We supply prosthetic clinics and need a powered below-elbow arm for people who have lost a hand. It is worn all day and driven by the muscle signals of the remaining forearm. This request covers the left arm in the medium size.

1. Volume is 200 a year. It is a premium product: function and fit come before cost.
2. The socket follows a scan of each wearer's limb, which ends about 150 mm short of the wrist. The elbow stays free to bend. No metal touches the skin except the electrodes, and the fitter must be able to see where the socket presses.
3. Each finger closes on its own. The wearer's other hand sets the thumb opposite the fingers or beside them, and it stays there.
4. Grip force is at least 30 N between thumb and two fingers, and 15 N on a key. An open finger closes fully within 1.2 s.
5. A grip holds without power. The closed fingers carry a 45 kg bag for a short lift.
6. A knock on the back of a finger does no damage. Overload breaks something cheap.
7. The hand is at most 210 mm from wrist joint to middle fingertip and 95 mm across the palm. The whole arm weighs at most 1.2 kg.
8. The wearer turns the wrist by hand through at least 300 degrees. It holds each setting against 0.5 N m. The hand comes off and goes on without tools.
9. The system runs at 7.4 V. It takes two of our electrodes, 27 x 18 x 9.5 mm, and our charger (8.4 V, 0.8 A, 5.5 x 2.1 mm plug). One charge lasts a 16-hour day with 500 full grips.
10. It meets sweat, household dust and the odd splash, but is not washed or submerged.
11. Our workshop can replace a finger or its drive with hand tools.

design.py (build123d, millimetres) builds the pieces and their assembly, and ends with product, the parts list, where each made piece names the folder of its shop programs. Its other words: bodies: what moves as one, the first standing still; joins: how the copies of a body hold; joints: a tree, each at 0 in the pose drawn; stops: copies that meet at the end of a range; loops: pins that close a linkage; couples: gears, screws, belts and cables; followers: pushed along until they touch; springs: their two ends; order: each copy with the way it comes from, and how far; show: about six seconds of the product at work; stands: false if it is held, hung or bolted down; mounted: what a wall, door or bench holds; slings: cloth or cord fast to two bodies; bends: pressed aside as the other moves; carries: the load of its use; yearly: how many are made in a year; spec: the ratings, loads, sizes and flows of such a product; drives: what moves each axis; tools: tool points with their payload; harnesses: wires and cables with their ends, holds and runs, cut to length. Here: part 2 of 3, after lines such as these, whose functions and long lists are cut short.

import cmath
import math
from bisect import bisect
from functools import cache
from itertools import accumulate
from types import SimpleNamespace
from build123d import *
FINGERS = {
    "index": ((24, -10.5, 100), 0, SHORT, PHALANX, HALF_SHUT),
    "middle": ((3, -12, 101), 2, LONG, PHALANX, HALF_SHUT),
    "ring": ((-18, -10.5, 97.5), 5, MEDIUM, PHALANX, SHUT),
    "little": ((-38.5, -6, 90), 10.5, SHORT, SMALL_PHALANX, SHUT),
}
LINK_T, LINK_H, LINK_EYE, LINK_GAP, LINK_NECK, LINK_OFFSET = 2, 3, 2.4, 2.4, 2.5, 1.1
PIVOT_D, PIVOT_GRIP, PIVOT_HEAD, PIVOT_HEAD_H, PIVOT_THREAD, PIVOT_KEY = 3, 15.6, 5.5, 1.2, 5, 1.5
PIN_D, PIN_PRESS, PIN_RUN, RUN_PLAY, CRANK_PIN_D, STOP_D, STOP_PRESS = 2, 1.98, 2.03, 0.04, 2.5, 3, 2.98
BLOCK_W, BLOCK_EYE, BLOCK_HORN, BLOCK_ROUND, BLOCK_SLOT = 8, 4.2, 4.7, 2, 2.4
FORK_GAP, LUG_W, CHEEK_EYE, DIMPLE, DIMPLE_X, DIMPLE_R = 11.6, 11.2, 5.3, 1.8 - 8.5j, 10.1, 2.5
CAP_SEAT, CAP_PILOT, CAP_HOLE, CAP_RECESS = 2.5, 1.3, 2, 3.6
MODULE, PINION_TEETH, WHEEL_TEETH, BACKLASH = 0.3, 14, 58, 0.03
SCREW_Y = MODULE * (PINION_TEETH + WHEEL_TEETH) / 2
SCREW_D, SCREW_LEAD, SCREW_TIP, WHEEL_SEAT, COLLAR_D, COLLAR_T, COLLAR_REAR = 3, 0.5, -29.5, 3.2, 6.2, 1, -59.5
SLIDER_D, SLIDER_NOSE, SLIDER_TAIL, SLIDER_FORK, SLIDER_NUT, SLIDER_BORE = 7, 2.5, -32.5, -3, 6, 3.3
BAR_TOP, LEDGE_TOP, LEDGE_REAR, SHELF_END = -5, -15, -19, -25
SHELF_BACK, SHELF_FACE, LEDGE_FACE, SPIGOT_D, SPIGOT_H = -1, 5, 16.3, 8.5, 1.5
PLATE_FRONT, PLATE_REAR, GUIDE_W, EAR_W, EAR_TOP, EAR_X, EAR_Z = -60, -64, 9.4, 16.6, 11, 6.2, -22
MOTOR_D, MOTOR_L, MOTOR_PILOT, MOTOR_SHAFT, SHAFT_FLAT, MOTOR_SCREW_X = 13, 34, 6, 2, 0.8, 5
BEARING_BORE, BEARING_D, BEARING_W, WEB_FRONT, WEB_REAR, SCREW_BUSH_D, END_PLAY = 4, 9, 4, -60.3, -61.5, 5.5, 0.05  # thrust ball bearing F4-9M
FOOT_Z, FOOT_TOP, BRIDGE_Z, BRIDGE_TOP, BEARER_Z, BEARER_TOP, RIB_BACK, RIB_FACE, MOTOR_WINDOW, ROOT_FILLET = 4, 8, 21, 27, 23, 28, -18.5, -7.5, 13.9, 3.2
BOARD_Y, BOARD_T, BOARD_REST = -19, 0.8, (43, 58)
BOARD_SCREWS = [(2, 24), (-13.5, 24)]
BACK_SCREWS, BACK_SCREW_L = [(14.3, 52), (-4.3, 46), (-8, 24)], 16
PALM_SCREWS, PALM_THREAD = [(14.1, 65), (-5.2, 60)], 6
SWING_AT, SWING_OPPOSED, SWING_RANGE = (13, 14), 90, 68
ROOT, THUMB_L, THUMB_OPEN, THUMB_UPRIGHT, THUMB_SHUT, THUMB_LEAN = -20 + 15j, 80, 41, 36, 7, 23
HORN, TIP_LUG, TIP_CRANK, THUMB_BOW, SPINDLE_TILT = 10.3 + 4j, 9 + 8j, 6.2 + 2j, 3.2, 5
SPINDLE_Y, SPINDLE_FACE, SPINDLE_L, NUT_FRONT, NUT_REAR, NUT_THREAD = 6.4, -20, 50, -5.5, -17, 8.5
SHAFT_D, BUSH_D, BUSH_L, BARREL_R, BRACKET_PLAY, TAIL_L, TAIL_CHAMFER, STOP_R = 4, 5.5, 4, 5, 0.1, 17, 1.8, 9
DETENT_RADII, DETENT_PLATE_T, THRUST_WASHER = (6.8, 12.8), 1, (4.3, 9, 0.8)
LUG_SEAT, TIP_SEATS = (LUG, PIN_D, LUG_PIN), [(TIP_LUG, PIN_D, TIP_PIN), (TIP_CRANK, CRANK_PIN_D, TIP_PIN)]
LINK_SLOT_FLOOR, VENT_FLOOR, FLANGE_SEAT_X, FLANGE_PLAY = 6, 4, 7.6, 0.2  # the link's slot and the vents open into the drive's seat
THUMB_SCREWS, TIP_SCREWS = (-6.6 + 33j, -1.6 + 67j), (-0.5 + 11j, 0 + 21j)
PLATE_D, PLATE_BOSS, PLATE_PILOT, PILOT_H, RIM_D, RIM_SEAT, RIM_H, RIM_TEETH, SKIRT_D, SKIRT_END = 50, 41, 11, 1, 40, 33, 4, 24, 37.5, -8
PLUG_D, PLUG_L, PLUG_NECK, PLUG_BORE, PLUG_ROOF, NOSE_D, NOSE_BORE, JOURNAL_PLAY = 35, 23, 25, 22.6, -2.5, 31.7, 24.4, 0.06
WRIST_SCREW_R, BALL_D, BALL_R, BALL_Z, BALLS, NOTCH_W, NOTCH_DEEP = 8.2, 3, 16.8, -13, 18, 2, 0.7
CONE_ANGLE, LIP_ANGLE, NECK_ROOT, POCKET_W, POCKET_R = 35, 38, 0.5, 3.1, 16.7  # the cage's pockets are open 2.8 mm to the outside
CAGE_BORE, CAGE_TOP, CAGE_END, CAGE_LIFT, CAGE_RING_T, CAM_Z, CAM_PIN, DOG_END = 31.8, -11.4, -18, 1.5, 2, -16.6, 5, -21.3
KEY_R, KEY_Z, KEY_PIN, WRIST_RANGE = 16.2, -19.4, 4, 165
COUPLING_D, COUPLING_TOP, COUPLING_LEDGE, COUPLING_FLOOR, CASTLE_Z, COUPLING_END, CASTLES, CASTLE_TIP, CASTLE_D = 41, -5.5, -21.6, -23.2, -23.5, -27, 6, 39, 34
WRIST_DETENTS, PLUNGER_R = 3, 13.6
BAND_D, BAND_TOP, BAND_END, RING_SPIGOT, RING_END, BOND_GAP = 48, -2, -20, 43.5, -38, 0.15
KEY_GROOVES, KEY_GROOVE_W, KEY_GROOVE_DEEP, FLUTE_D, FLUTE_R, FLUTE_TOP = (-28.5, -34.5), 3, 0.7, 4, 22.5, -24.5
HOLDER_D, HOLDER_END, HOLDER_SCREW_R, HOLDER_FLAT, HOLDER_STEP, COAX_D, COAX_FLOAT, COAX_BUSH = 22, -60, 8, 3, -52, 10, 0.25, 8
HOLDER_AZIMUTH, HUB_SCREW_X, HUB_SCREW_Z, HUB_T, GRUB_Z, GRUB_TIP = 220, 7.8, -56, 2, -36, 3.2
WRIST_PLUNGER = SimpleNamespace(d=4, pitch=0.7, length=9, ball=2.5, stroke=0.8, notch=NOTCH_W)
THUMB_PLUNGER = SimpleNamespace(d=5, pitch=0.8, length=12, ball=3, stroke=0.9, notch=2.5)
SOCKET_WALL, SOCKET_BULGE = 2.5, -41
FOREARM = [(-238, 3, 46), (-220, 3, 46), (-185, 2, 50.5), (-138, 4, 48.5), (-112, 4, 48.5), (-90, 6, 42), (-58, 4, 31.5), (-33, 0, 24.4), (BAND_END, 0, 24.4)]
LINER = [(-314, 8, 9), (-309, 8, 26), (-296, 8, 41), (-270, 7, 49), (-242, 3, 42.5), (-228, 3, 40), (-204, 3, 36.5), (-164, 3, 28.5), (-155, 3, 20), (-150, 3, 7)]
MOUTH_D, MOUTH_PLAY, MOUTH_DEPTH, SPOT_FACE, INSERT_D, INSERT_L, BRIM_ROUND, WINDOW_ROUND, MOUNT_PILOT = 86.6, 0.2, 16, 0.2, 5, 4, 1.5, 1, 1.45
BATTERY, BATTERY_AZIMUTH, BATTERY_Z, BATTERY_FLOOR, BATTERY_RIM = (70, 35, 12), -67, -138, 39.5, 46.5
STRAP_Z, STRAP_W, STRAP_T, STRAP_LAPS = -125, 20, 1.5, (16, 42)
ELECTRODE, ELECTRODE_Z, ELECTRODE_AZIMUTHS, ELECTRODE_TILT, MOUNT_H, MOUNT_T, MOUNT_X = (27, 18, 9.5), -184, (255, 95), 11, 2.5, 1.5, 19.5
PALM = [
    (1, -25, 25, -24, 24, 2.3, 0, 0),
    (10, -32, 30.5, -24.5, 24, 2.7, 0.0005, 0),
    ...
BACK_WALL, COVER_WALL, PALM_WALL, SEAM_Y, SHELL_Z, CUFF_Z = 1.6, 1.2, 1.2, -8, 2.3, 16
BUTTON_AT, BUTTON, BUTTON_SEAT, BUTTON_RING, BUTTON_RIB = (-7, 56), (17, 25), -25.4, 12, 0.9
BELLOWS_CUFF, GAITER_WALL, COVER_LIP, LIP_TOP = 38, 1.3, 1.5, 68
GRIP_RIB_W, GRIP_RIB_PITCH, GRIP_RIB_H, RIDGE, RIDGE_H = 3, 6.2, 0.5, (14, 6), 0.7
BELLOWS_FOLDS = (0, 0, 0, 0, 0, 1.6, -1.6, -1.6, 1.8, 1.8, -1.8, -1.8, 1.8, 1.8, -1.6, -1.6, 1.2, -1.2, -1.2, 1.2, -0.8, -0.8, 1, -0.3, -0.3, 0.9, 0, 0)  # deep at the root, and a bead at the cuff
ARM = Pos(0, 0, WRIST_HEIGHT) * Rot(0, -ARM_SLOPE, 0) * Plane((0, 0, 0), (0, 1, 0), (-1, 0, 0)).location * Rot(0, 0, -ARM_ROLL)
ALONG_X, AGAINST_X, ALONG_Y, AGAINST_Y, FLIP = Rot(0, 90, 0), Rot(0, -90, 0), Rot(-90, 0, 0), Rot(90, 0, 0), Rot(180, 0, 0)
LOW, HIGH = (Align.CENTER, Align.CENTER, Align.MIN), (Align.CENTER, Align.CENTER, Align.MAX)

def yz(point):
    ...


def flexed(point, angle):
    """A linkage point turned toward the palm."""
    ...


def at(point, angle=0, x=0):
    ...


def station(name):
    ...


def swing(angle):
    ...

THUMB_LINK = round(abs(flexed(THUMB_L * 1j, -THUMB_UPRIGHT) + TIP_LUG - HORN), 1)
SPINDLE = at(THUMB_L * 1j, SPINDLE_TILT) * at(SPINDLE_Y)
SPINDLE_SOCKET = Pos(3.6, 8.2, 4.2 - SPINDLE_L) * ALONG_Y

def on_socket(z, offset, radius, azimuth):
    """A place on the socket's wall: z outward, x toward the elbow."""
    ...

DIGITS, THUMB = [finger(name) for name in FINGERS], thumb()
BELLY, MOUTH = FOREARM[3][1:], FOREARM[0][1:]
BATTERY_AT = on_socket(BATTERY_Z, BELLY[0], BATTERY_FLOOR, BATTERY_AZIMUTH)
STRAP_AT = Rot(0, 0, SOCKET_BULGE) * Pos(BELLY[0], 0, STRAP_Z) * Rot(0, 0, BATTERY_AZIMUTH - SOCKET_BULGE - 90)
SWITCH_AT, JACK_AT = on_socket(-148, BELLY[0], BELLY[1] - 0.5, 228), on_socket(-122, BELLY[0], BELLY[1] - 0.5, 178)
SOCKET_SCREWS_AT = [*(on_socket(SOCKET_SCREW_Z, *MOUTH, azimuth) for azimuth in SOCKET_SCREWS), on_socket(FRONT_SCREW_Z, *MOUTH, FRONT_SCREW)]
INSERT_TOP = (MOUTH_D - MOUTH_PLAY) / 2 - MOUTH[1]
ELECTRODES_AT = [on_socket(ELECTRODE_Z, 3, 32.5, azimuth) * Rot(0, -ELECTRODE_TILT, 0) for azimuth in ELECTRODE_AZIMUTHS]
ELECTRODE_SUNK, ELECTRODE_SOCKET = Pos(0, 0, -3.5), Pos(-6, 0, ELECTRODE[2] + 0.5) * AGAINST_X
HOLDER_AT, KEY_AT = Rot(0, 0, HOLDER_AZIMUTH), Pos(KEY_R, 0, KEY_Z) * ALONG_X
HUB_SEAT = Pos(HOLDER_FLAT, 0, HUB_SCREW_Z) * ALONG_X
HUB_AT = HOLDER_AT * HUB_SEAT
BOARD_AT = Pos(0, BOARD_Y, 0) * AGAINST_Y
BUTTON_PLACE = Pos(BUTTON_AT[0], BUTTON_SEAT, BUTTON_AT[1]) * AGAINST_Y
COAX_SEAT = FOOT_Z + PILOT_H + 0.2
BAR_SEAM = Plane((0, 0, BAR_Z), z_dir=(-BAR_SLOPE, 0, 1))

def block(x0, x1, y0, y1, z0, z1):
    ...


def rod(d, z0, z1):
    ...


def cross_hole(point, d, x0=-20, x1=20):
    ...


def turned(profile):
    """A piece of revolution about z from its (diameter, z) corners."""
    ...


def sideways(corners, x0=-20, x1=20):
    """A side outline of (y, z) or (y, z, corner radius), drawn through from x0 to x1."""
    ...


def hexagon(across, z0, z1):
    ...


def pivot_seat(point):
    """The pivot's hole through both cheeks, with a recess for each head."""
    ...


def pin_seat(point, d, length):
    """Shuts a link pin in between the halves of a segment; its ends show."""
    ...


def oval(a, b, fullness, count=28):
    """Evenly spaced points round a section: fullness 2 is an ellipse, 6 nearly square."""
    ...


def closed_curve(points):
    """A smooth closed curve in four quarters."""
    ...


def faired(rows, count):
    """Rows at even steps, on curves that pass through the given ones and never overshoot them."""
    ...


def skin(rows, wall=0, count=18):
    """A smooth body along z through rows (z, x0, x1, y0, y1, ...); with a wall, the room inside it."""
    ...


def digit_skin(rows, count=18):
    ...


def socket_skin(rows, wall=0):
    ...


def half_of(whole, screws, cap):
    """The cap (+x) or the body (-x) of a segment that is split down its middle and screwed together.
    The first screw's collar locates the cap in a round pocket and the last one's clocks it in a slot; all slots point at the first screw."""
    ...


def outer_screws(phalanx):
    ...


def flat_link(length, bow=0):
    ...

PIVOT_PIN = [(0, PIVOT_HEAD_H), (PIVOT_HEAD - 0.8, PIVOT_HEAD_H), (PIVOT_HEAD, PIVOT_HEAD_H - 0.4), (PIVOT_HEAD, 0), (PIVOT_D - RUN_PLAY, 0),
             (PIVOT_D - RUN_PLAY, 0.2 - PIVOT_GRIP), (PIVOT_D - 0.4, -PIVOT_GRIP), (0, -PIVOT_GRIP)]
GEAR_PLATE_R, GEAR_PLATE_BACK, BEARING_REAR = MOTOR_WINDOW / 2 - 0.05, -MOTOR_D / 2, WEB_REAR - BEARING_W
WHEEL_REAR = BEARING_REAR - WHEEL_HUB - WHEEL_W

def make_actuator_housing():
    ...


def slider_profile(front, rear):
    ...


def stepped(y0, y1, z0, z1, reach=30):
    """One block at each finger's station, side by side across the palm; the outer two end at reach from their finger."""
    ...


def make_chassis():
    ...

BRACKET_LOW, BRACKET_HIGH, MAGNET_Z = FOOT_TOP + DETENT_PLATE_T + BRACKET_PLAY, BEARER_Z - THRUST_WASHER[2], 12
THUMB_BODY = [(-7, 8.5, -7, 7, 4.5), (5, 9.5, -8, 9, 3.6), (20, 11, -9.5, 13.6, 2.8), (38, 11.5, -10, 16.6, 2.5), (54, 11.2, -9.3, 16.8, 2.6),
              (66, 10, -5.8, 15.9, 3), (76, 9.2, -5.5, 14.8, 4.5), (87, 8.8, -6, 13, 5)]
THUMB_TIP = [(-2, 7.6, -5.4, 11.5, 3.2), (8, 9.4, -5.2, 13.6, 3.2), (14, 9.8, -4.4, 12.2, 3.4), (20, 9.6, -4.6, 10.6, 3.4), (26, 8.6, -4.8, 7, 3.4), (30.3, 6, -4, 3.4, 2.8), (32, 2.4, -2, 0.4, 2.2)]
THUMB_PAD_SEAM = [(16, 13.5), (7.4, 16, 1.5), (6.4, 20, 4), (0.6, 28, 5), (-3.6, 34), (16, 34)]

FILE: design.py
def make_thumb_shell(cap=False):
    with BuildPart() as body:
        add(half_of(digit_skin(THUMB_BODY), THUMB_SCREWS, cap))
        add(sideways([(-5, -5.6, 5), (5, -5.6, 5), (7, 3), (18, 14), (18, THUMB_L - 3), (CHEEK_EYE, THUMB_L - 4, 1.5), (CHEEK_EYE, THUMB_L + CHEEK_EYE, 5.1),
                      (-4.8, THUMB_L + CHEEK_EYE, 4.8), (-4.8, THUMB_L - 3), (-14, THUMB_L - 10), (-14, 12), (-6.4, 3)]), mode=Mode.INTERSECT)
        add([block(-BLOCK_W / 2 - 0.2, BLOCK_W / 2 + 0.2, -20, 20, -10, 7.5), block(-FORK_GAP / 2, FORK_GAP / 2, -20, 20, THUMB_L - 6, 100),
             block(-LINK_GAP / 2 - 0.1, LINK_GAP / 2 + 0.1, LINK_SLOT_FLOOR, 20, 0, 100), block(-2.5, 2.5, -20, -2, THUMB_L - 10, 100)], mode=Mode.SUBTRACT)
        with Locations(SPINDLE):  # seats of the spindle drive and its nut
            add(rod(MOTOR_D + 0.3, SPINDLE_FACE - SPINDLE_L - 0.4, SPINDLE_FACE - 1), mode=Mode.SUBTRACT)
            for x0, x1, back in ((-FLANGE_SEAT_X, -VENT_FLOOR, -8), (-VENT_FLOOR, VENT_FLOOR, -6.7), (VENT_FLOOR, FLANGE_SEAT_X, -8)):  # the flange's seat; its corners open into the last vents
                add(block(x0, x1, back, 6.7, SPINDLE_FACE - 2, SPINDLE_FACE + FLANGE_PLAY), mode=Mode.SUBTRACT)
            add(rod(SLIDER_D + 0.3, SPINDLE_FACE - 1, 0), mode=Mode.SUBTRACT)
            add(block(-0.5, 6, 2, 20, SPINDLE_FACE - SPINDLE_L - 0.2, SPINDLE_FACE - SPINDLE_L + 8.7), mode=Mode.SUBTRACT)
        for side in (-1, 1):  # vents
            with BuildSketch(Plane.YZ.offset(side * VENT_FLOOR)):
                for k in range(5):
                    with Locations((-4.6 - 0.2 * k, 41.5 + 4.3 * k)):
                        SlotOverall(12 - 1.5 * k, 2.8)
            extrude(amount=side * 10, mode=Mode.SUBTRACT)
        add([pivot_seat(0), pivot_seat(THUMB_L * 1j)], mode=Mode.SUBTRACT)
    return body.part


def make_thumb_cap():
    return make_thumb_shell(cap=True)


@cache
def thumb_tip():
    with BuildPart() as tip:
        add(digit_skin(THUMB_TIP))
        add([sideways([(-10, -8), (-10, 2), (4, 3), (18, 9.4), (18, -8)]), cross_hole(0, 2 * CHEEK_EYE + 1), sideways(THUMB_PAD_SEAM)], mode=Mode.SUBTRACT)
        add(sideways([(-4.5, -6.5, 4.4), (8, -1.4, 3), (12.4, 7.5), (0, 9), (-4.5, 5)], -LUG_W / 2, LUG_W / 2))
        add(sideways([(2.4, -8), (2.8, 4), (6, 11.2), (16, 11.2), (16, -8)], -LINK_GAP / 2, LINK_GAP / 2), mode=Mode.SUBTRACT)
        add([cross_hole(0, PIVOT_D), *(pin_seat(*seat) for seat in TIP_SEATS)], mode=Mode.SUBTRACT)
    return tip.part


def make_thumb_tip():
    return half_of(thumb_tip(), TIP_SCREWS, cap=False)


def make_thumb_tip_cap():
    return half_of(thumb_tip(), TIP_SCREWS, cap=True)


def make_thumb_pad():
    with BuildPart() as pad:
        add(digit_skin(THUMB_TIP))
        add(sideways(THUMB_PAD_SEAM), mode=Mode.INTERSECT)
    return pad.part


def make_thumb_link():
    return flat_link(THUMB_LINK, THUMB_BOW)


def make_thumb_nut():
    with BuildPart() as nut:
        add([turned(slider_profile(NUT_FRONT, NUT_REAR)), rod(SLIDER_D - RUN_PLAY, NUT_FRONT - 1, NUT_FRONT)])
        add(sideways([(-2.6, NUT_FRONT), (2.6, NUT_FRONT), (2.6, 2.5, 2.4), (-2.6, 2.5, 2.4)], -LINK_T / 2, LINK_T / 2))
        with BuildSketch(Plane.YZ):
            SlotCenterToCenter(0.5, CRANK_PIN_D + RUN_PLAY)
        extrude(amount=2, both=True, mode=Mode.SUBTRACT)
        add([rod(SCREW_D, NUT_REAR, NUT_REAR + NUT_THREAD), rod(SCREW_D - SCREW_LEAD, NUT_REAR, NUT_REAR + NUT_THREAD + 1)], mode=Mode.SUBTRACT)
    return nut.part


# ---- Shells and cover ---------------------------------------------------------------------------------------------

@cache
def palm_skin(wall=0):
    return skin(PALM, wall, 14)


@cache
def bellows_skin(wall=0):
    """The thumb's gaiter. Rows: y, z on the web side, y, z on the outer side, half width, shift outward; the last two lie on the thumb's body."""
    on_thumb = lambda p: (SWING_AT[1] - (q := ROOT + flexed(p, -THUMB_LEAN)).real, q.imag)
    cuff = [(*on_thumb(complex(17.5, z)), *on_thumb(complex(-11, z)), 12.6, 0) for z in (BELLOWS_CUFF - 4, BELLOWS_CUFF + 1)]
    rows = faired([(1, 64, 8, 7, 16, 0), (11, 61.5, 20, 5, 20.5, 1.5), (17, 56, 32, 4, 19, 1), (21.5, 52, 42, 7.5, 17, 0.5), (25, 50.5, 49, 16, 15, 0), (28.3, 51, 54.5, 28, 14, 0), *cuff],
                  len(BELLOWS_FOLDS))
    sections = []
    for k, fold in enumerate(BELLOWS_FOLDS):
        before, after = max(k - 1, 0), min(k + 1, len(rows) - 1)
        flank = wall * (BELLOWS_FOLDS[after] - BELLOWS_FOLDS[before]) / 32  # keeps the wall on the folds' flanks
        web_y, web_z, out_y, out_z, half, shift = (v + flank * (b - a) for v, a, b in zip(rows[k], rows[before], rows[after]))
        web, out = Vector(SWING_AT[0] + shift, web_y, web_z), Vector(SWING_AT[0] + shift, out_y, out_z)
        outward = (out - web).normalized()
        out += outward * fold * min(k / len(rows), 0.7)
        web += outward * (wall * max(0, 1 - 1.5 * k / len(rows)) - 0.25 * fold)
        reach = (web - out).length / 2 - wall
        points = [(u * (1 + fold / (half - wall) * min(1, 1.1 - 0.6 * v / reach)), v) for u, v in oval(half - wall, reach, 2.5, 16)]  # the folds run out toward the web
        sections.append(closed_curve([(web + out) / 2 + Vector(u, 0, 0) - outward * v for u, v in points]))
    return Solid.make_loft(sections, ruled=True)


BACK_SIDE, LIP_SEAT = block(-60, 60, -40, SEAM_Y, SHELL_Z, 110), block(-60, 60, SEAM_Y, SEAM_Y + COVER_LIP, CUFF_Z + 2, LIP_TOP)
SHELF_ROOT = station("index") * block(0, EAR_W / 2 + 1, SHELF_BACK - 0.2, SHELF_FACE, LEDGE_TOP, 0)  # room for the milled corner under the knuckle bar


def cover_lips():
    """The cover's side edges turn inward and are pinched between the two shells."""
    with BuildPart() as lips:
        add(LIP_SEAT)
        add(palm_skin(COVER_WALL + PALM_WALL), mode=Mode.SUBTRACT)
    return lips.part


def make_back_shell():
    with BuildPart() as skirt:  # stepped in under the cover's cuff, and thickened along its lips
        add(palm_skin(COVER_WALL))
        add(palm_skin(COVER_WALL + PALM_WALL), mode=Mode.SUBTRACT)
        add(sideways([(-40, 2), (0, 2), (0, LIP_TOP), (SEAM_Y - 1.5, LIP_TOP), (SEAM_Y - 1.5, CUFF_Z + 2), (-40, CUFF_Z + 2)], -60, 60), mode=Mode.INTERSECT)
    with BuildPart() as posts:  # they clamp the controller onto the ribs
        add([Pos(x, 0, z) * ALONG_Y * rod(4, -30, BOARD_Y - BOARD_T) for x, z in BACK_SCREWS])
        with BuildSketch(Plane(BUTTON_PLACE).offset(-1)):
            Ellipse(BUTTON[0] / 2 + 1.2, BUTTON[1] / 2 + 1.2)
        extrude(amount=4)
        add(palm_skin(BACK_WALL / 2), mode=Mode.INTERSECT)
    with BuildPart() as ridge:  # each knuckle block runs out on the shell
        with BuildSketch():
            Ellipse(*RIDGE)
            split(bisect_by=Plane.XZ)
        revolve(axis=Axis.X)
    with BuildPart() as shell:
        add(palm_skin())
        for name in FINGERS:
            point, normal = palm_skin().find_intersection_points(Axis(Axis(station(name)).intersect(BAR_SEAM) - (0, 30, 1), (0, 1, 0)))[0]
            add(Plane(point, Vector(0, 0, 1) - normal * normal.Z, normal).offset(RIDGE_H - RIDGE[1]).location * ridge.part)
        add([palm_skin(BACK_WALL), block(-60, 60, -40, 40, 0, CUFF_Z)], mode=Mode.SUBTRACT)
        add([skirt.part, posts.part])
        add(BACK_SIDE, mode=Mode.INTERSECT)
        split(bisect_by=BAR_SEAM.offset(-0.15), keep=Keep.BOTTOM)
        with BuildSketch(Plane(BUTTON_PLACE)):
            Ellipse(BUTTON[0] / 2 + 0.2, BUTTON[1] / 2 + 0.2)
        extrude(amount=4, mode=Mode.SUBTRACT)
        add([BUTTON_PLACE * rod(11, -3, 1), SHELF_ROOT], mode=Mode.SUBTRACT)
        add([Pos(x, 0, z) * ALONG_Y * rod(CAP_PILOT, RIB_FACE - BACK_SCREW_L - 0.6, BOARD_Y) for x, z in BACK_SCREWS], mode=Mode.SUBTRACT)
    return shell.part


def make_button():
    with BuildPart() as ribs:  # a ring and six spokes
        with BuildSketch():
            with PolarLocations(0, 3, 90, 180):
                Rectangle(BUTTON[1], BUTTON_RIB)
            Ellipse(BUTTON[0] / 2 - 0.5, BUTTON[1] / 2 - 0.5, mode=Mode.INTERSECT)
            Circle(BUTTON_RING / 2)
            Circle(BUTTON_RING / 2 - BUTTON_RIB, mode=Mode.SUBTRACT)
        extrude(amount=3)
        add(BUTTON_PLACE.inverse() * palm_skin(-1.1), mode=Mode.INTERSECT)
    with BuildPart() as button:
        with BuildSketch():
            Ellipse(BUTTON[0] / 2, BUTTON[1] / 2)
        extrude(amount=3)
        add(BUTTON_PLACE.inverse() * palm_skin(-0.8), mode=Mode.INTERSECT)
        add(ribs.part)
        Cylinder(2, BOARD_Y - BOARD_T - 2.4 - BUTTON_SEAT, align=HIGH)  # plunger over the controller's switch
    return button.part


PALM_SEAT = RIB_FACE + 3


def make_palm_shell():
    """Carries the rubber cover."""
    with BuildPart() as posts:
        add([Pos(x, 0, z) * ALONG_Y * rod(6.4, RIB_FACE, 20) for x, z in PALM_SCREWS])
        add(palm_skin(COVER_WALL + PALM_WALL / 2), mode=Mode.INTERSECT)
    with BuildPart() as shell:
        add(palm_skin(COVER_WALL))
        add(palm_skin(COVER_WALL + PALM_WALL), mode=Mode.SUBTRACT)
        add(block(-60, 60, SEAM_Y, 40, SHELL_Z, 110), mode=Mode.INTERSECT)
        split(bisect_by=BAR_SEAM.offset(-0.15), keep=Keep.BOTTOM)
        add(posts.part)
        add([*stepped(SHELF_FACE + 1, 40, LEDGE_TOP, 20, 10), SHELF_ROOT, Pos(0, -0.2 * COVER_LIP, 0) * LIP_SEAT], mode=Mode.SUBTRACT)
        with Locations(station("little")):
            add([block(-6, 10, SCREW_Y, 30, LEDGE_REAR - 0.3, 0), block(-EAR_W / 2 - 1.2, 0, -5, SHELF_FACE, SHELF_END, 0)], mode=Mode.SUBTRACT)
        with Locations(station("index")):  # room for the wheel, and its way in as the shell is put on
            add([at(SCREW_Y) * rod(MODULE * (WHEEL_TEETH + 2) + 1.2, WHEEL_REAR - 1, BEARING_REAR + 0.5),
                 block(0, MODULE * (WHEEL_TEETH + 2) / 2 + 0.5, 0, SCREW_Y, WHEEL_REAR - 1, BEARING_REAR + 0.5)], mode=Mode.SUBTRACT)
        with BuildSketch(Plane.XZ.offset(-7.5)):  # opening for the thumb's whole swing
            with Locations((47, FOOT_TOP - 0.6)):
                for width, height in ((53, 31), (26, 44)):
                    RectangleRounded(width, height, 5, align=(Align.MAX, Align.MIN))
        extrude(amount=-30, mode=Mode.SUBTRACT)
        add([Pos(x, 0, z) * ALONG_Y * rod(2.3, RIB_FACE, 20).fuse(rod(4.3, PALM_SEAT, 20)) for x, z in PALM_SCREWS], mode=Mode.SUBTRACT)
        add([Pos(x, 0, z) * ALONG_Y * rod(4.5, 0, 30) for x, z in BACK_SCREWS], mode=Mode.SUBTRACT)  # ways for the driver
    return shell.part


def cover_blank():
    """The cover before it is hollowed: with four long and two short grip ribs, and open at the back, the wrist, the knuckles and the thumb."""
    with BuildPart() as ribs:
        with BuildSketch(Plane.XZ):
            with Locations(*[(0, -GRIP_RIB_PITCH * k) for k in range(4)]):
                SlotArc(Edge.make_three_point_arc((-52, 59.5), (-5, 74), (40, 77)), GRIP_RIB_W)
            with Locations(*[(-2.5 * k, -GRIP_RIB_PITCH * k) for k in range(2)]):
                SlotArc(Edge.make_line((-50, 34.5), (0, 49.5)), GRIP_RIB_W)
        extrude(amount=-30)
        add(palm_skin(-GRIP_RIB_H), mode=Mode.INTERSECT)
    with BuildPart() as blank:
        add([palm_skin(), ribs.part])
        for opening in (bellows_skin(), block(-60, 60, -40, SEAM_Y, CUFF_Z, 110), block(-40, 40, -40, 40, -2, SHELL_Z), *stepped(SHELF_FACE + 1, 30, LEDGE_TOP, 0, 10)):
            add(opening, mode=Mode.SUBTRACT)
        split(bisect_by=BAR_SEAM.offset(-0.15), keep=Keep.BOTTOM)
    return blank.part


def cover_room():
    with BuildPart() as room:
        add(palm_skin(COVER_WALL))
        add(cover_lips(), mode=Mode.SUBTRACT)
    return room.part


def make_palm_cover():
    with BuildPart() as cover:
        add(cover_blank())
        add(cover_room(), mode=Mode.SUBTRACT)
    return cover.part


def gaiter_blank():
    with BuildPart() as blank:
        add(bellows_skin())
        add(swing(SWING_OPPOSED) * at(ROOT, -THUMB_LEAN) * block(-16, 16, -14, 20, BELLOWS_CUFF, BELLOWS_CUFF + 4), mode=Mode.SUBTRACT)
        add(palm_skin(COVER_WALL), mode=Mode.SUBTRACT)
    return blank.part


def make_thumb_gaiter():
    """Its folds open for the thumb's whole swing without stretching. Moulded on a core of its own and bonded into the palm cover."""
    with BuildPart() as gaiter:
        add(gaiter_blank())
        add(bellows_skin(GAITER_WALL), mode=Mode.SUBTRACT)
    return gaiter.part


# ---- Boards -------------------------------------------------------------------------------------------------------

CONTROLLER = [(-13, 9), (15, 9), (15, 28), (20, 28), (20, 65), (-22, 65), (-22, 28), (-17, 28), (-17, 20.5), (-13, 20.5)]
HUB_BOARD = [(-3.5, -12), (42, -12), (42, 12), (-3.5, 12)]
CONTROLLER_HOLES = [(*spot, 2.2) for spot in BOARD_SCREWS + BACK_SCREWS]
HUB_HOLES = [(0, y, 2.2) for y in (-HUB_SCREW_X, HUB_SCREW_X)]


def motor_nets(channel):
    return [f"MP{channel}", f"MN{channel}", "+3V3", "GND", f"A{channel}", f"B{channel}"]


def bare_board(outline, holes, thickness):
    with BuildPart() as board:
        with BuildSketch() as shape:
            Polygon(*outline, align=None)
            fillet(shape.vertices(), 1)
            for x, y, d in holes:
                with Locations((x, y)):
                    Circle(d / 2, mode=Mode.SUBTRACT)
        extrude(amount=thickness)
    return board.part


def make_controller_board():
    return bare_board(CONTROLLER, CONTROLLER_HOLES, BOARD_T)


def make_distribution_board():
    return bare_board(HUB_BOARD, HUB_HOLES, HUB_T)


# ---- Wrist --------------------------------------------------------------------------------------------------------

def race(angle, side, r):
    """The (diameter, z) at radius r of a cone that touches the locked balls from inside (-1) or outside (1)."""
    touch = complex(BALL_R, BALL_Z) + side * cmath.rect(BALL_D / 2 + 0.01, math.radians(angle))
    return 2 * r, round(touch.imag + (touch.real - r) / math.tan(math.radians(angle)), 3)


# The balls lie between the plug's cone and the coupling's lip. The lip is the flatter, so a pull seats them deeper. Pushed in, they lift
# the sprung cage, pass the bore and snap out again. At each end of the wrist's range the cage's dog meets the key pin; forced on, with
# 1.2 to 1.7 N m more than a click takes, the cage climbs the two cam pins and lifts the balls out of the race.
RETAINER_D, RETAINER_T, RACE_D, CAGE_D, SPRING_SEAT = 43, 1.3, 2 * BALL_R + BALL_D + 0.02, PLUG_D - 0.1, CAGE_TOP + CAGE_RING_T
NECK, SPRING_PILOT, LIFT_STOP, WELL_D, COAX_WAY = PLUG_NECK - RUN_PLAY, 27, SPRING_SEAT + CAGE_LIFT, NOSE_D + JOURNAL_PLAY, 9
WRIST_PLATE = [(COAX_WAY, FOOT_Z + PILOT_H), (PLATE_PILOT - 0.6, FOOT_Z + PILOT_H), (PLATE_PILOT - RUN_PLAY, FOOT_Z + PILOT_H - 0.3), (PLATE_PILOT - RUN_PLAY, FOOT_Z),
               (PLATE_BOSS - 1, FOOT_Z), (PLATE_BOSS, FOOT_Z - 0.5), (PLATE_BOSS, 2), (PLATE_D - 0.8, 2), (PLATE_D, 1.6), (PLATE_D, 0.4), (PLATE_D - 0.8, 0),
               (RIM_SEAT + 0.06, 0), (RIM_SEAT + 0.06, 0.3 - RIM_H), (RIM_SEAT - 0.4, -RIM_H), (SPRING_PILOT, -RIM_H), (SPRING_PILOT, LIFT_STOP),
               (PLUG_NECK + 0.6, LIFT_STOP), (PLUG_NECK, LIFT_STOP + 0.3), (PLUG_NECK, 0), (COAX_WAY, 0)]
TOOTHED_RIM = [(RIM_SEAT, 0), (RIM_D, 0), (RIM_D, -RIM_H), (SKIRT_D - JOURNAL_PLAY, -RIM_H), (SKIRT_D - JOURNAL_PLAY, SKIRT_END + 0.3), (SKIRT_D - 0.6, SKIRT_END),
               (PLUG_D + 0.1, SKIRT_END), (PLUG_D + 0.1, -RIM_H), (RIM_SEAT, -RIM_H)]
CONE_TOP = race(CONE_ANGLE, -1, 14.3)
WRIST_PLUG = [(COAX_WAY, 0), (NECK - 0.8, 0), (NECK, -0.4), (NECK, CONE_TOP[1]), CONE_TOP, race(CONE_ANGLE, -1, NOSE_D / 2), (NOSE_D, 0.3 - PLUG_L), (NOSE_D - 0.6, -PLUG_L),
              (NOSE_BORE, -PLUG_L), (NOSE_BORE, CAM_Z + 1.6), (PLUG_BORE, CAM_Z + 3), (PLUG_BORE, PLUG_ROOF), (COAX_WAY, PLUG_ROOF)]
COUPLING = [(SKIRT_D + 0.6, COUPLING_TOP), (COUPLING_D - 0.06, COUPLING_TOP), (COUPLING_D - 0.06, COUPLING_END), (COAX_WAY, COUPLING_END), (COAX_WAY, COUPLING_FLOOR),
            (WELL_D, COUPLING_FLOOR), (WELL_D, COUPLING_LEDGE - 0.2), (WELL_D + 0.4, COUPLING_LEDGE), (PLUG_D + 0.2, COUPLING_LEDGE), (PLUG_D + 0.2, CAGE_END + 0.6), (RACE_D, CAGE_END + 2),
            race(LIP_ANGLE, 1, RACE_D / 2), race(LIP_ANGLE, 1, PLUG_D / 2), (PLUG_D, SKIRT_END - 2.6), (SKIRT_D, SKIRT_END - 0.3), (SKIRT_D, COUPLING_TOP - 0.3)]
WRIST_SCREWS = [yz(WRIST_SCREW_R * 1j**k) for k in range(4)]
WRIST_BAND = [(COUPLING_D + 0.8, BAND_TOP), (BAND_D - 1.2, BAND_TOP), (BAND_D, BAND_TOP - 0.6), (BAND_D, BAND_END), (RING_SPIGOT, BAND_END), (RING_SPIGOT, RING_END + 0.4),
              (RING_SPIGOT - 0.8, RING_END), (CASTLE_D, RING_END), (CASTLE_D, CASTLE_Z), (COUPLING_D, CASTLE_Z), (COUPLING_D, COUPLING_TOP), (RETAINER_D, COUPLING_TOP),
              (RETAINER_D, COUPLING_TOP + RETAINER_T), (COUPLING_D, COUPLING_TOP + RETAINER_T), (COUPLING_D, BAND_TOP - 0.4)]
HOLDER_BORE = COAX_D + 2 * COAX_FLOAT
PLUG_HOLDER = [(HOLDER_BORE, COUPLING_END), (HOLDER_D - 1, COUPLING_END), (HOLDER_D, COUPLING_END - 0.5), (HOLDER_D, HOLDER_END + 1), (HOLDER_D - 2, HOLDER_END), (HOLDER_BORE, HOLDER_END)]
CAGE_RING, CAM_APEX = (PLUG_NECK + 0.2, CAGE_D - 0.3), round(CAM_Z + PIN_D / math.sqrt(2), 2)


def make_wrist_plate():
    with BuildPart() as plate:
        add(turned(WRIST_PLATE))
        with PolarLocations(WRIST_SCREW_R, 4):
            Hole(1.6)
    return plate.part


def make_wrist_plug():
    with BuildPart() as plug:
        add(turned(WRIST_PLUG))
        rims = lambda d: plug.edges().filter_by(GeomType.CIRCLE).filter_by(lambda edge: math.isclose(edge.radius, d / 2)).sort_by(Axis.Z)
        fillet([rims(NECK)[0], rims(PLUG_BORE)[-1]], NECK_ROOT)  # the neck's root, and the corner under the roof
        with PolarLocations(WRIST_SCREW_R, 4):
            Hole(1.6)
        with PolarLocations(PLUNGER_R, BALLS):
            add(block(-3, 3, -NOTCH_W / 2, NOTCH_W / 2, -PLUG_L, NOTCH_DEEP - PLUG_L), mode=Mode.SUBTRACT)
        add(Pos(0, 0, CAM_Z) * ALONG_Y * rod(PIN_D, -20, 20), mode=Mode.SUBTRACT)
    return plug.part


def make_toothed_rim():
    """Its skirt hides the wave spring and is the wrist's upper journal."""
    with BuildPart() as rim:
        add(turned(TOOTHED_RIM))
        with BuildSketch(), PolarLocations(RIM_D / 2 + 1.4, RIM_TEETH):
            Circle(2.2)
        extrude(amount=-RIM_H, mode=Mode.SUBTRACT)
    return rim.part


def make_lock_sleeve():
    """The ball cage: the balls go into its pockets from above, and the cage ring shuts them in."""
    with BuildPart() as pocket:
        with BuildSketch(Plane.XY.offset(BALL_Z - BALL_D / 2)), Locations((-1.5, 0)):
            SlotCenterToCenter(3, POCKET_W)
        extrude(amount=BALL_D + 1)
        fillet(pocket.faces().sort_by(Axis.Z)[0].edges(), BALL_D / 2)
    with BuildPart() as cage:
        with BuildSketch(Plane.XY.offset(DOG_END)):
            flank = math.radians(180 - WRIST_RANGE)
            with Locations((-PIN_D / 2 / math.sin(flank), 0)):
                Polygon((0, 0), (-20, 20 * math.tan(flank)), (-20, -20 * math.tan(flank)), align=None)
        extrude(amount=CAGE_END - DOG_END)
        add(rod(PLUG_D, CAGE_END, CAGE_TOP))
        add(Pos(0, 0, DOG_END) * make_ring(CAGE_BORE, CAGE_D, CAGE_TOP - DOG_END), mode=Mode.INTERSECT)
        with PolarLocations(POCKET_R, BALLS):
            add(pocket.part, mode=Mode.SUBTRACT)
        with BuildSketch(Plane.XZ), Locations((0, CAM_APEX)):
            Polygon((0, 0), (-3, -3), (3, -3), align=None)
        extrude(amount=20, both=True, mode=Mode.SUBTRACT)
    return cage.part


def make_cage_ring():
    return make_ring(*CAGE_RING, CAGE_RING_T)


def castellation(d, scallop, corner):
    with BuildSketch() as outline:
        Circle(d / 2)
        with PolarLocations(CASTLE_TIP / 2 + 1, CASTLES):
            Circle(scallop, mode=Mode.SUBTRACT)
        fillet(outline.vertices(), corner)
    return Rot(0, 0, 180 / CASTLES) * outline.sketch


def make_coupling():
    with BuildPart() as coupling:
        add(turned(COUPLING))
        with BuildSketch(Plane.XY.offset(COUPLING_END)):
            Circle(COUPLING_D)
            add(castellation(CASTLE_TIP - 0.2, 3.3, 1.8), mode=Mode.SUBTRACT)
        extrude(amount=CASTLE_Z - COUPLING_END, mode=Mode.SUBTRACT)
        with PolarLocations(PLUNGER_R, WRIST_DETENTS):
            add(rod(WRIST_PLUNGER.d, COUPLING_END, COUPLING_FLOOR), mode=Mode.SUBTRACT)
        add(HOLDER_AT.inverse() * KEY_AT * rod(PIN_PRESS, 0, 6), mode=Mode.SUBTRACT)
        with Locations((0, 0, COUPLING_FLOOR)), PolarLocations(HOLDER_SCREW_R, 2, 90):
            CounterSinkHole(1.35, 2.8, 6, 90)
    return coupling.part


def make_wrist_band():
    """The tan lamination ring that is keyed and bonded into the forearm shell and takes the coupling."""
    with BuildPart() as band:
        add(turned(WRIST_BAND))
        extrude(Pos(0, 0, RING_END) * castellation(CASTLE_TIP, 3.2, 1.6), CASTLE_Z - RING_END, dir=(0, 0, 1), mode=Mode.SUBTRACT)
        with Locations(*[(0, 0, z) for z in KEY_GROOVES]):
            add(make_ring(RING_SPIGOT - 2 * KEY_GROOVE_DEEP, BAND_D, KEY_GROOVE_W), mode=Mode.SUBTRACT)
        with PolarLocations(FLUTE_R, CASTLES, 180 / CASTLES):
            add(rod(FLUTE_D, RING_END, FLUTE_TOP), mode=Mode.SUBTRACT)
    return band.part


def make_plug_holder():
    with BuildPart() as holder:
        add(turned(PLUG_HOLDER))
        add(block(HOLDER_FLAT, 20, -20, 20, HOLDER_END, HOLDER_STEP), mode=Mode.SUBTRACT)
        with PolarLocations(HOLDER_SCREW_R, 2, 90):
            add(rod(2.5, COUPLING_END - 7, COUPLING_END).fuse(rod(2.05, COUPLING_END - 8.5, COUPLING_END)), mode=Mode.SUBTRACT)
        add([HUB_SEAT * Pos(x, y) * rod(2, -5.2, 0).fuse(rod(1.6, -6.5, 0)) for x, y, _ in HUB_HOLES], mode=Mode.SUBTRACT)
        add(Pos(0, 0, GRUB_Z) * AGAINST_X * rod(3, 0, 20), mode=Mode.SUBTRACT)
    return holder.part



def arm_opening():
    return Rot(0, 0, -80) * sideways([(70, -200), (22, -214, 18), (34, -284, 30), (2, -320), (70, -320)], -70, 70)


def mouth_seat(d, extra=0):
    """Where the two walls lie on each other all round."""
    return Rot(0, 0, SOCKET_BULGE) * Pos(MOUTH[0], 0) * rod(d, FOREARM[0][0] - extra, FOREARM[0][0] + MOUTH_DEPTH + extra)

def band_seat():
    """Its grooves face the band's and fill with epoxy, which keys it against a pull; its ribs key it against turning."""
    bore, deep = RING_SPIGOT + 2 * BOND_GAP, KEY_GROOVE_DEEP
    grooves = [corner for z in KEY_GROOVES for corner in ((bore, z + KEY_GROOVE_W), (bore + 2 * deep, z + KEY_GROOVE_W - deep), (bore + 2 * deep, z + deep), (bore, z))]
    with BuildPart() as seat:
        add(turned([(0, BAND_END), (bore + 0.8, BAND_END), (bore, BAND_END - 0.4), *grooves, (bore, RING_END), (bore + 3, RING_END - 2), (0, RING_END - 2)]))
        with PolarLocations(FLUTE_R, CASTLES, HOLDER_AZIMUTH + 180 / CASTLES):
            add(rod(FLUTE_D - 2 * BOND_GAP, RING_END, FLUTE_TOP - 0.5), mode=Mode.SUBTRACT)
    return seat.part


def make_forearm_shell():
    length, width, _ = BATTERY
    with BuildPart() as room:
        add(socket_skin(FOREARM, SOCKET_WALL))
        add(block(-60, 60, -60, 60, FOREARM[0][0] + MOUTH_DEPTH, RING_END - 1), mode=Mode.INTERSECT)
        with BuildSketch(Plane(BATTERY_AT).offset(-2)):
            RectangleRounded(length + 10, width + 7, 4)
        extrude(amount=20, mode=Mode.SUBTRACT)
        add([SWITCH_AT * block(-11, 11, -8, 8, -2, 5), JACK_AT * rod(16, -3, 5), SOCKET_SCREWS_AT[-1] * rod(14, INSERT_TOP, 6)], mode=Mode.SUBTRACT)
    with BuildPart() as ledge:
        with BuildSketch(Plane(BATTERY_AT)):
            RectangleRounded(length + 14, width + 9, 6)
        extrude(amount=BATTERY_RIM - BATTERY_FLOOR)
        fillet(ledge.faces().sort_by(Axis(BATTERY_AT))[-1].edges(), 2)
    with BuildPart() as shell:
        add([socket_skin(FOREARM), ledge.part])
        add(room.part, mode=Mode.SUBTRACT)
        add([arm_opening(), mouth_seat(MOUTH_D, 1), band_seat()], mode=Mode.SUBTRACT)
        with Locations(BATTERY_AT):
            Box(length + 1, width + 0.6, 30, align=LOW, mode=Mode.SUBTRACT)
            add(block(-length / 2 - 3, -length / 2 + 6, -5, 5, -6, 5), mode=Mode.SUBTRACT)  # way for the battery's lead and plug
        with Locations(SWITCH_AT):
            add([block(-6.75, 6.75, -4.25, 4.25, -8, 1), block(-8.2, 8.2, -6, 6, 0, 6), block(-9, 9, -5, 5, -8, -2)], mode=Mode.SUBTRACT)
        add(JACK_AT * rod(8.2, -8, 1).fuse(rod(11, 0, 5)), mode=Mode.SUBTRACT)
        add([place * rod(4.2, -5, 1).fuse(rod(8.4, -SPOT_FACE, 5)) for place in SOCKET_SCREWS_AT], mode=Mode.SUBTRACT)
    return shell.part


def make_inner_socket():
    length, width, _ = ELECTRODE
    with BuildPart() as room:
        add(socket_skin(LINER, SOCKET_WALL))
        add(block(-70, 70, -70, 70, LINER[0][0] + SOCKET_WALL, LINER[-1][0] - SOCKET_WALL), mode=Mode.INTERSECT)
        fillet(room.faces().sort_by(Axis.Z)[0].edges(), 6)
    with BuildPart() as seat:
        add(mouth_seat(MOUTH_D - MOUTH_PLAY))
        chamfer(seat.edges().filter_by(GeomType.CIRCLE), 1)
    with BuildPart() as socket:
        add([socket_skin(LINER), seat.part, SOCKET_SCREWS_AT[-1] * Pos(0, 0, INSERT_TOP) * turned([(0, 0), (10, 0), (22, -13), (0, -13)])])
        add([place * Pos(x, 0) * rod(5, -2, MOUNT_H) for place in ELECTRODES_AT for x in (-MOUNT_X, MOUNT_X)])
        add(room.part, mode=Mode.SUBTRACT)
        add(opening := arm_opening(), mode=Mode.SUBTRACT)
        fillet([e for e in socket.edges() if all(cut.shell().distance_to(e @ 0.5) < 0.01 for cut in (opening, room.part))], BRIM_ROUND)  # the brim's edge on the skin
        with BuildSketch(Plane(on_socket(-267, 3, 10, 202) * Rot(0, 6, 0))):  # window for the point of the elbow
            Ellipse(25, 23)
        extrude(amount=50, mode=Mode.SUBTRACT)
        fillet(socket.faces().filter_by(GeomType.EXTRUSION).edges().sort_by(SortBy.LENGTH)[-2:], WINDOW_ROUND)
        with BuildSketch(*map(Plane, ELECTRODES_AT)):
            RectangleRounded(length + 1, width + 1, 3.5)
        extrude(amount=7, both=True, mode=Mode.SUBTRACT)
        add([place * rod(INSERT_D, INSERT_TOP - INSERT_L - 0.1, 0) for place in SOCKET_SCREWS_AT], mode=Mode.SUBTRACT)  # blind: no metal meets the skin
        add([place * Pos(x, 0) * rod(MOUNT_PILOT, -1.6, MOUNT_H) for place in ELECTRODES_AT for x in (-MOUNT_X, MOUNT_X)], mode=Mode.SUBTRACT)
    return socket.part


def make_electrode_mount():
    """A rubber frame whose two arms let the electrode float."""
    length, width, _ = ELECTRODE
    with BuildPart() as mount:
        with BuildSketch():
            RectangleRounded(length + 4, width + 4, 5)
            SlotCenterToCenter(2 * MOUNT_X, 6)
            RectangleRounded(length, width, 3, mode=Mode.SUBTRACT)
            with GridLocations(2 * MOUNT_X, 0, 2, 1):
                Circle(0.9, mode=Mode.SUBTRACT)
        extrude(amount=MOUNT_T)
    return mount.part


BATTERY_EDGE = 3
STRAP_CORNER = complex(BATTERY[1] / 2 - BATTERY_EDGE, BATTERY_FLOOR + BATTERY[2] - BATTERY_EDGE)
STRAP_FALL = 90 - math.degrees(cmath.phase(STRAP_CORNER) - math.acos((BELLY[1] - BATTERY_EDGE) / abs(STRAP_CORNER)))


def make_strap():
    """Lies on the shell at both ends and is drawn tight over the battery."""
    with BuildPart() as strap:
        with BuildSketch():
            for side, lap in zip((-1, 1), STRAP_LAPS):
                spot = lambda centre, r, angle: (side * (centre.real + r * math.sin(math.radians(angle))), centre.imag + r * math.cos(math.radians(angle)))
                with BuildLine():
                    ends = []
                    for t in (0, STRAP_T):
                        corner = ThreePointArc(*[spot(STRAP_CORNER, BATTERY_EDGE + t, STRAP_FALL * k / 2) for k in range(3)])
                        tail = ThreePointArc(*[spot(0, BELLY[1] + t, STRAP_FALL + lap * k / 2) for k in range(3)])
                        top = Line((0, (corner @ 0).Y), corner @ 0)
                        Line(corner @ 1, tail @ 0)
                        ends.append((top @ 0, tail @ 1))
                    for inner, outer in zip(*ends):
                        Line(inner, outer)
                make_face()
        extrude(amount=STRAP_W / 2, both=True)
    return strap.part


# ---- Bought parts -------------------------------------------------------------------------------------------------

def screw(d, length, head, key=0):
    """A screw from its head's profile, with a hexagon socket or, without a key, a cross recess."""
    top = head[0][1]
    with BuildPart() as part:
        add(turned([(0, top), *head, (d, 0.12 * d - length), (0.76 * d, -length), (0, -length)]))
        if key:
            add(hexagon(key, top - 0.4 * d, top), mode=Mode.SUBTRACT)
        else:
            with Locations((0, 0, top)), PolarLocations(0, 2, angular_range=180):
                Box(d, 0.25 * d, 0.45 * d, align=HIGH, mode=Mode.SUBTRACT)
    return part.part


def make_cap_screw(d, length):
    head, key = {1.6: (3, 1.5), 2: (3.8, 1.5), 2.5: (4.5, 2), 3: (5.5, 2.5)}[d]
    return screw(d, length, [(head - 0.15 * d, d), (head, 0.9 * d), (head, 0), (d, 0)], key)


def make_countersunk_screw(length):
    return screw(2.5, length, [(5.6, 0), (2.5, -1.55)], 1.5)


def make_tapping_screw(length):
    return screw(1.7, length, [(2.2, 1.4), (3.2, 0.8), (3.2, 0), (1.7, 0)])


def make_pivot_screw():
    return screw(2, 4, PIVOT_PIN[1:4] + [(2, 0)], PIVOT_KEY)


def make_socket_screw():
    return screw(4, 6, [(3.1, 2.2), (5.6, 1.6), (7.6, 0.35), (7.6, 0), (4, 0)], 2.5)


def make_set_screw():
    return screw(3, 8, [(3, 0)], 1.5)


def make_dowel(d, length):
    return turned([(0, 0), (0.8 * d, 0), (d, 0.1 * d), (d, length - 0.1 * d), (0.8 * d, length), (0, length)])


def make_ring(bore, outside, length):
    return turned([(bore, 0), (outside, 0), (outside, length), (bore, length)])


def make_ball(d):
    with BuildPart() as ball:
        Sphere(d / 2)
    return ball.part


def make_motor():
    with BuildPart() as motor:
        add(turned([(MOTOR_SHAFT + 0.06, -1), (MOTOR_PILOT - 0.02, -1), (MOTOR_PILOT - 0.02, 0), (MOTOR_D, 0), (MOTOR_D, MOTOR_L - 5), (MOTOR_D - 0.6, MOTOR_L - 5),
                    (MOTOR_D - 0.6, MOTOR_L), (0, MOTOR_L), (0, 20), (MOTOR_SHAFT + 0.06, 20)]))
        add([Pos(x, 0) * rod(1.6, 0, 4) for x in (-MOTOR_SCREW_X, MOTOR_SCREW_X)], mode=Mode.SUBTRACT)
    return motor.part


def make_motor_rotor():
    with BuildPart() as rotor:
        add(turned([(0, -8.3), (MOTOR_SHAFT - 0.3, -8.3), (MOTOR_SHAFT, -8.1), (MOTOR_SHAFT, 19.9), (0, 19.9)]))
        add(block(SHAFT_FLAT, 2, -2, 2, -9, -4.5), mode=Mode.SUBTRACT)
    return rotor.part


def make_spindle_drive():
    with BuildPart() as drive:
        Cylinder(MOTOR_D / 2, SPINDLE_L, align=HIGH)
        with BuildSketch():
            RectangleRounded(15, MOTOR_D + 0.2, 4)
        extrude(amount=-2)
        with Locations(SPINDLE_SOCKET):  # JST SH socket, 6 pins
            Box(4, 8.2, 5.5, align=HIGH)
            Box(2.9, 7.1, 2.6, align=HIGH, mode=Mode.SUBTRACT)
        Cylinder(SCREW_D / 2 + 0.03, 8, align=HIGH, mode=Mode.SUBTRACT)
    return drive.part


def make_spindle():
    return turned([(0, -7.9), (SCREW_D, -7.9), (SCREW_D, 8.6), (SCREW_D - 0.7, 9), (0, 9)])


def make_plunger(size):
    d, end, bore = size.d, -size.length, size.ball + 0.06
    with BuildPart() as plunger:
        add(turned([(0, end), (d - 0.6, end), (d, end + 0.3), (d, -0.3), (d - 0.6, 0), (bore, 0), (bore, 0.6 * end), (0, 0.6 * end)]))
        add(block(-d, d, -0.08 * d, 0.08 * d, end, end + 0.18 * d), mode=Mode.SUBTRACT)
    return plunger.part


def make_spring_pin(d, length):
    with BuildPart() as pin:
        add(make_dowel(d, length))
        add([rod(0.6 * d, 0, length), block(0, d, -0.06 * d, 0.06 * d, 0, length)], mode=Mode.SUBTRACT)
    return pin.part


def make_thrust_race():
    """The bearing's fixed washer with its caged balls."""
    return turned([(BEARING_BORE + 0.2, 0), (BEARING_D, 0), (BEARING_D, -1.2), (BEARING_D - 0.3, -1.2), (BEARING_D - 0.3, 1.2 - BEARING_W), (BEARING_BORE + 0.2, 1.2 - BEARING_W)])


def make_nut(d, across, height):
    with BuildPart() as nut:
        add(hexagon(across, 0, height))
        Hole(d / 2)
    return nut.part


def make_retaining_ring():
    with BuildPart() as ring:
        add(make_ring(38, RETAINER_D - 0.1, RETAINER_T - 0.1))
        add(block(0, 30, -3, 3, -1, 3), mode=Mode.SUBTRACT)
    return ring.part


def make_coaxial_bush():
    return turned([(0, FOOT_TOP), (COAX_BUSH - 0.06, FOOT_TOP), (COAX_BUSH - 0.06, COAX_SEAT), (8.8, COAX_SEAT), (8.8, COAX_SEAT - 1.5), (COAX_BUSH, COAX_SEAT - 1.5), (COAX_BUSH, -9),
                   (5, -9), (4.06, -8.5), (4.06, 4), (0, 4)])


def make_coaxial_plug():
    """Floats in its holder and centres itself in the bush; the set screw's tip lies loose in its recess."""
    with BuildPart() as plug:
        add(turned([(0, 3.5), (3, 3.5), (4, 3), (4, -10), (7, -10), (7, COUPLING_END - 0.2), (COAX_D, COUPLING_END - 0.2), (COAX_D, -42), (0, -42)]))
        add(Pos(0, 0, GRUB_Z) * AGAINST_X * rod(3 + COAX_FLOAT, GRUB_TIP - COAX_FLOAT, COAX_D), mode=Mode.SUBTRACT)
    return plug.part


def make_hall_switch():
    with BuildPart() as sensor:
        Box(6, 3, 7, align=LOW)
    return sensor.part


def make_battery():
    with BuildPart() as pack:
        Box(*BATTERY, align=LOW)
        fillet(pack.edges().filter_by(Axis.X), BATTERY_EDGE)
    return pack.part


def make_electrode():
    length, width, height = ELECTRODE
    with BuildPart() as electrode:
        with BuildSketch():
            RectangleRounded(length, width, 3)
        extrude(amount=height)
        with GridLocations(9, 0, 3, 1):
            Box(5, 12, 0.5, align=HIGH)
        with Locations(ELECTRODE_SOCKET):  # JST SH socket, 3 pins
            Box(4, 5.2, 4.5, align=HIGH)
            add(block(-1.45, 1.45, -2.05, 2.05, -2.6, 10), mode=Mode.SUBTRACT)
    return electrode.part


def make_switch():
    with BuildPart() as housing:
        Box(15, 10.5, 1.5, align=LOW)
        fillet(housing.edges().filter_by(Axis.Z), 1)
        Box(13.2, 8.2, 10.5, align=HIGH)
        with BuildSketch(Plane.XZ):  # snap wedges
            Polygon((6.55, -1.6), (7.3, -2.8), (6.55, -6.8), align=None)
            mirror(about=Plane.YZ)
        extrude(amount=1.9, both=True)
        add([block(-5.6, 5.6, -3.4, 3.4, -4, 2), Pos(0, 0, 0.75) * ALONG_Y * rod(1.3, -3.85, 3.85)], mode=Mode.SUBTRACT)
        with Locations((0, 0, -10.5), (5, 0, -10.5)):
            Box(0.8, 2.8, 6, align=HIGH)
    return housing.part


def make_rocker():
    with BuildPart() as rocker:
        with BuildSketch(Plane.XZ):
            Circle(5.45)
            Polygon((0, 1.05), (-5.45, 2.1), (-5.45, -2), (5.45, -2), (5.45, 2.1), align=None, mode=Mode.INTERSECT)
        extrude(amount=3.25, both=True)
        add(ALONG_Y * rod(1.2, -3.8, 3.8))
    return rocker.part


def make_charging_socket():
    return turned([(0, -13), (6.5, -13), (6.5, -8), (8, -8), (8, 0), (10, 0), (10, 2), (5.7, 2), (5.7, -7), (2, -7), (2, 0), (0, 0)])


# ---- Assembly -----------------------------------------------------------------------------------------------------

def pin_at(place, point, length):
    return place * at(point, x=-length / 2) * ALONG_X


PIVOTS = [place for f in DIGITS for place in (f.first, f.first * at(f.length * 1j))] + [THUMB.body, THUMB.body * at(THUMB_L * 1j)]
CAP_SCREWS = [(f.outer, outer_screws(f.phalanx)) for f in DIGITS] + [(THUMB.body, THUMB_SCREWS), (THUMB.tip, TIP_SCREWS)]
WRIST = ARM * HOLDER_AT


def detent(copy, size, nose, gap, body, track):
    """A plunger whose nose stands a gap off its track, with the ball dropped into a notch."""
    reach = gap + (size.ball - math.sqrt(size.ball**2 - size.notch**2)) / 2
    return SimpleNamespace(copy=copy, nose=nose, ball=nose * Pos(0, 0, reach - size.ball / 2), body=body, track=track, range=[round(reach - size.stroke, 2), round(reach, 2)])


WRIST_CLICKS = [detent(f"Plunger ball-{n}", WRIST_PLUNGER, WRIST * Pos(0, 0, COUPLING_FLOOR) * place, -PLUG_L - COUPLING_FLOOR, "socket", "Wrist plug-1")
                for n, place in enumerate(PolarLocations(PLUNGER_R, WRIST_DETENTS), 1)]
THUMB_CLICKS = [detent(f"Thumb plunger ball-{n}", THUMB_PLUNGER, THUMB.bracket * Pos(0, r, BRACKET_LOW) * FLIP, BRACKET_PLAY, "thumb bracket", "Detent plate-1")
                for n, r in enumerate(DETENT_RADII, 1)]
DETENTS = WRIST_CLICKS + THUMB_CLICKS
BALLS_AT, BALL_WAY = [ARM * place * Pos(0, 0, BALL_Z) for place in PolarLocations(BALL_R, BALLS)], CONE_ANGLE + 1
ROCKER_AT = ARM * SWITCH_AT * Pos(0, 0, 0.75) * Rot(0, 11, 0)

if __name__ == "__main__":
    def copies(piece, places):
        return [place * piece for place in places]

    assembly = Compound(children=[
        ARM * make_forearm_shell(),  # Forearm shell-1
        ARM * make_inner_socket(),  # Inner socket-1
        *copies(make_ring(4, INSERT_D, -INSERT_L), [ARM * place * Pos(0, 0, INSERT_TOP) for place in SOCKET_SCREWS_AT]),  # Insert
        *copies(make_socket_screw(), [ARM * place * Pos(0, 0, -SPOT_FACE) for place in SOCKET_SCREWS_AT]),  # Socket screw
        *copies(make_electrode(), [ARM * place * ELECTRODE_SUNK for place in ELECTRODES_AT]),  # Electrode
        *copies(make_electrode_mount(), [ARM * place * Pos(0, 0, MOUNT_H) for place in ELECTRODES_AT]),  # Electrode mount
        *copies(make_tapping_screw(5), [ARM * place * Pos(x, 0, MOUNT_H + MOUNT_T) for place in ELECTRODES_AT for x in (-MOUNT_X, MOUNT_X)]),  # Mount screw
        ARM * BATTERY_AT * make_battery(),  # Battery-1
        ARM * STRAP_AT * make_strap(),  # Strap-1
        ARM * SWITCH_AT * make_switch(),  # Switch-1
        ROCKER_AT * make_rocker(),  # Rocker-1
        ARM * JACK_AT * make_charging_socket(),  # Charging socket-1
        ARM * JACK_AT * Pos(0, 0, -5) * make_nut(8, 11, 2),  # Panel nut-1
        WRIST * make_wrist_band(),  # Wrist band-1
        WRIST * make_coupling(),  # Coupling-1
        WRIST * Pos(0, 0, COUPLING_TOP) * make_retaining_ring(),  # Retaining ring-1
        ARM * KEY_AT * make_dowel(PIN_D, KEY_PIN),  # Key pin-1
        WRIST * make_plug_holder(),  # Plug holder-1
        *copies(make_countersunk_screw(10), [WRIST * Pos(0, y, COUPLING_FLOOR) for y in (-HOLDER_SCREW_R, HOLDER_SCREW_R)]),  # Holder screw
        WRIST * make_coaxial_plug(),  # Coaxial plug-1
        WRIST * Pos(-GRUB_TIP - 8, 0, GRUB_Z) * AGAINST_X * make_set_screw(),  # Set screw-1
        ARM * HUB_AT * make_distribution_board(),  # Distribution board-1
        *copies(make_cap_screw(2, 6), [ARM * HUB_AT * Pos(x, y, HUB_T) for x, y, _ in HUB_HOLES]),  # Distribution screw
        *copies(make_plunger(WRIST_PLUNGER), [click.nose for click in WRIST_CLICKS]),  # Ball plunger
        *copies(make_ball(WRIST_PLUNGER.ball), [click.ball for click in WRIST_CLICKS]),  # Plunger ball
        ARM * make_lock_sleeve(),  # Lock sleeve-1
        ARM * Pos(0, 0, CAGE_TOP) * make_cage_ring(),  # Cage ring-1
        ARM * Pos(0, 0, SPRING_SEAT) * make_ring(SPRING_PILOT + 0.8, PLUG_D - 0.8, -RIM_H - SPRING_SEAT),  # Wave spring-1
        *copies(make_spring_pin(PIN_D, CAM_PIN), [ARM * place * Pos(0, 0, CAM_Z) * ALONG_X for place in PolarLocations(NOSE_BORE / 2, 2, 90)]),  # Cam pin
        ARM * make_wrist_plug(),  # Wrist plug-1
        *copies(make_ball(BALL_D), BALLS_AT),  # Lock ball
        ARM * make_toothed_rim(),  # Toothed rim-1
        ARM * make_wrist_plate(),  # Wrist plate-1
        *copies(make_cap_screw(3, 10), [ARM * place * Pos(0, 0, PLUG_ROOF) * FLIP for place in PolarLocations(WRIST_SCREW_R, 4)]),  # Wrist screw
        ARM * make_coaxial_bush(),  # Coaxial bush-1
        ARM * make_chassis(),  # Chassis-1
        ARM * BOARD_AT * make_controller_board(),  # Controller board-1
        *copies(make_cap_screw(2, 5), [ARM * BOARD_AT * Pos(x, z, BOARD_T) for x, z in BOARD_SCREWS]),  # Controller screw
        ARM * make_back_shell(),  # Back shell-1
        *copies(make_tapping_screw(BACK_SCREW_L), [ARM * Pos(x, RIB_FACE, z) * ALONG_Y for x, z in BACK_SCREWS]),  # Back screw
        ARM * BUTTON_PLACE * make_button(),  # Button-1
        ARM * make_palm_shell(),  # Palm shell-1
        *copies(make_cap_screw(2, 8), [ARM * Pos(x, PALM_SEAT, z) * ALONG_Y for x, z in PALM_SCREWS]),  # Palm screw
        ARM * make_palm_cover(),  # Palm cover-1
        ARM * make_thumb_gaiter(),  # Thumb gaiter-1
        *copies(make_actuator_housing(), [f.base for f in DIGITS]),  # Actuator housing
        *copies(make_cap_screw(2, 12), [f.base * Pos(x, SHELF_BACK, EAR_Z) * AGAINST_Y for f in DIGITS for x in (-EAR_X, EAR_X)]),  # Actuator screw
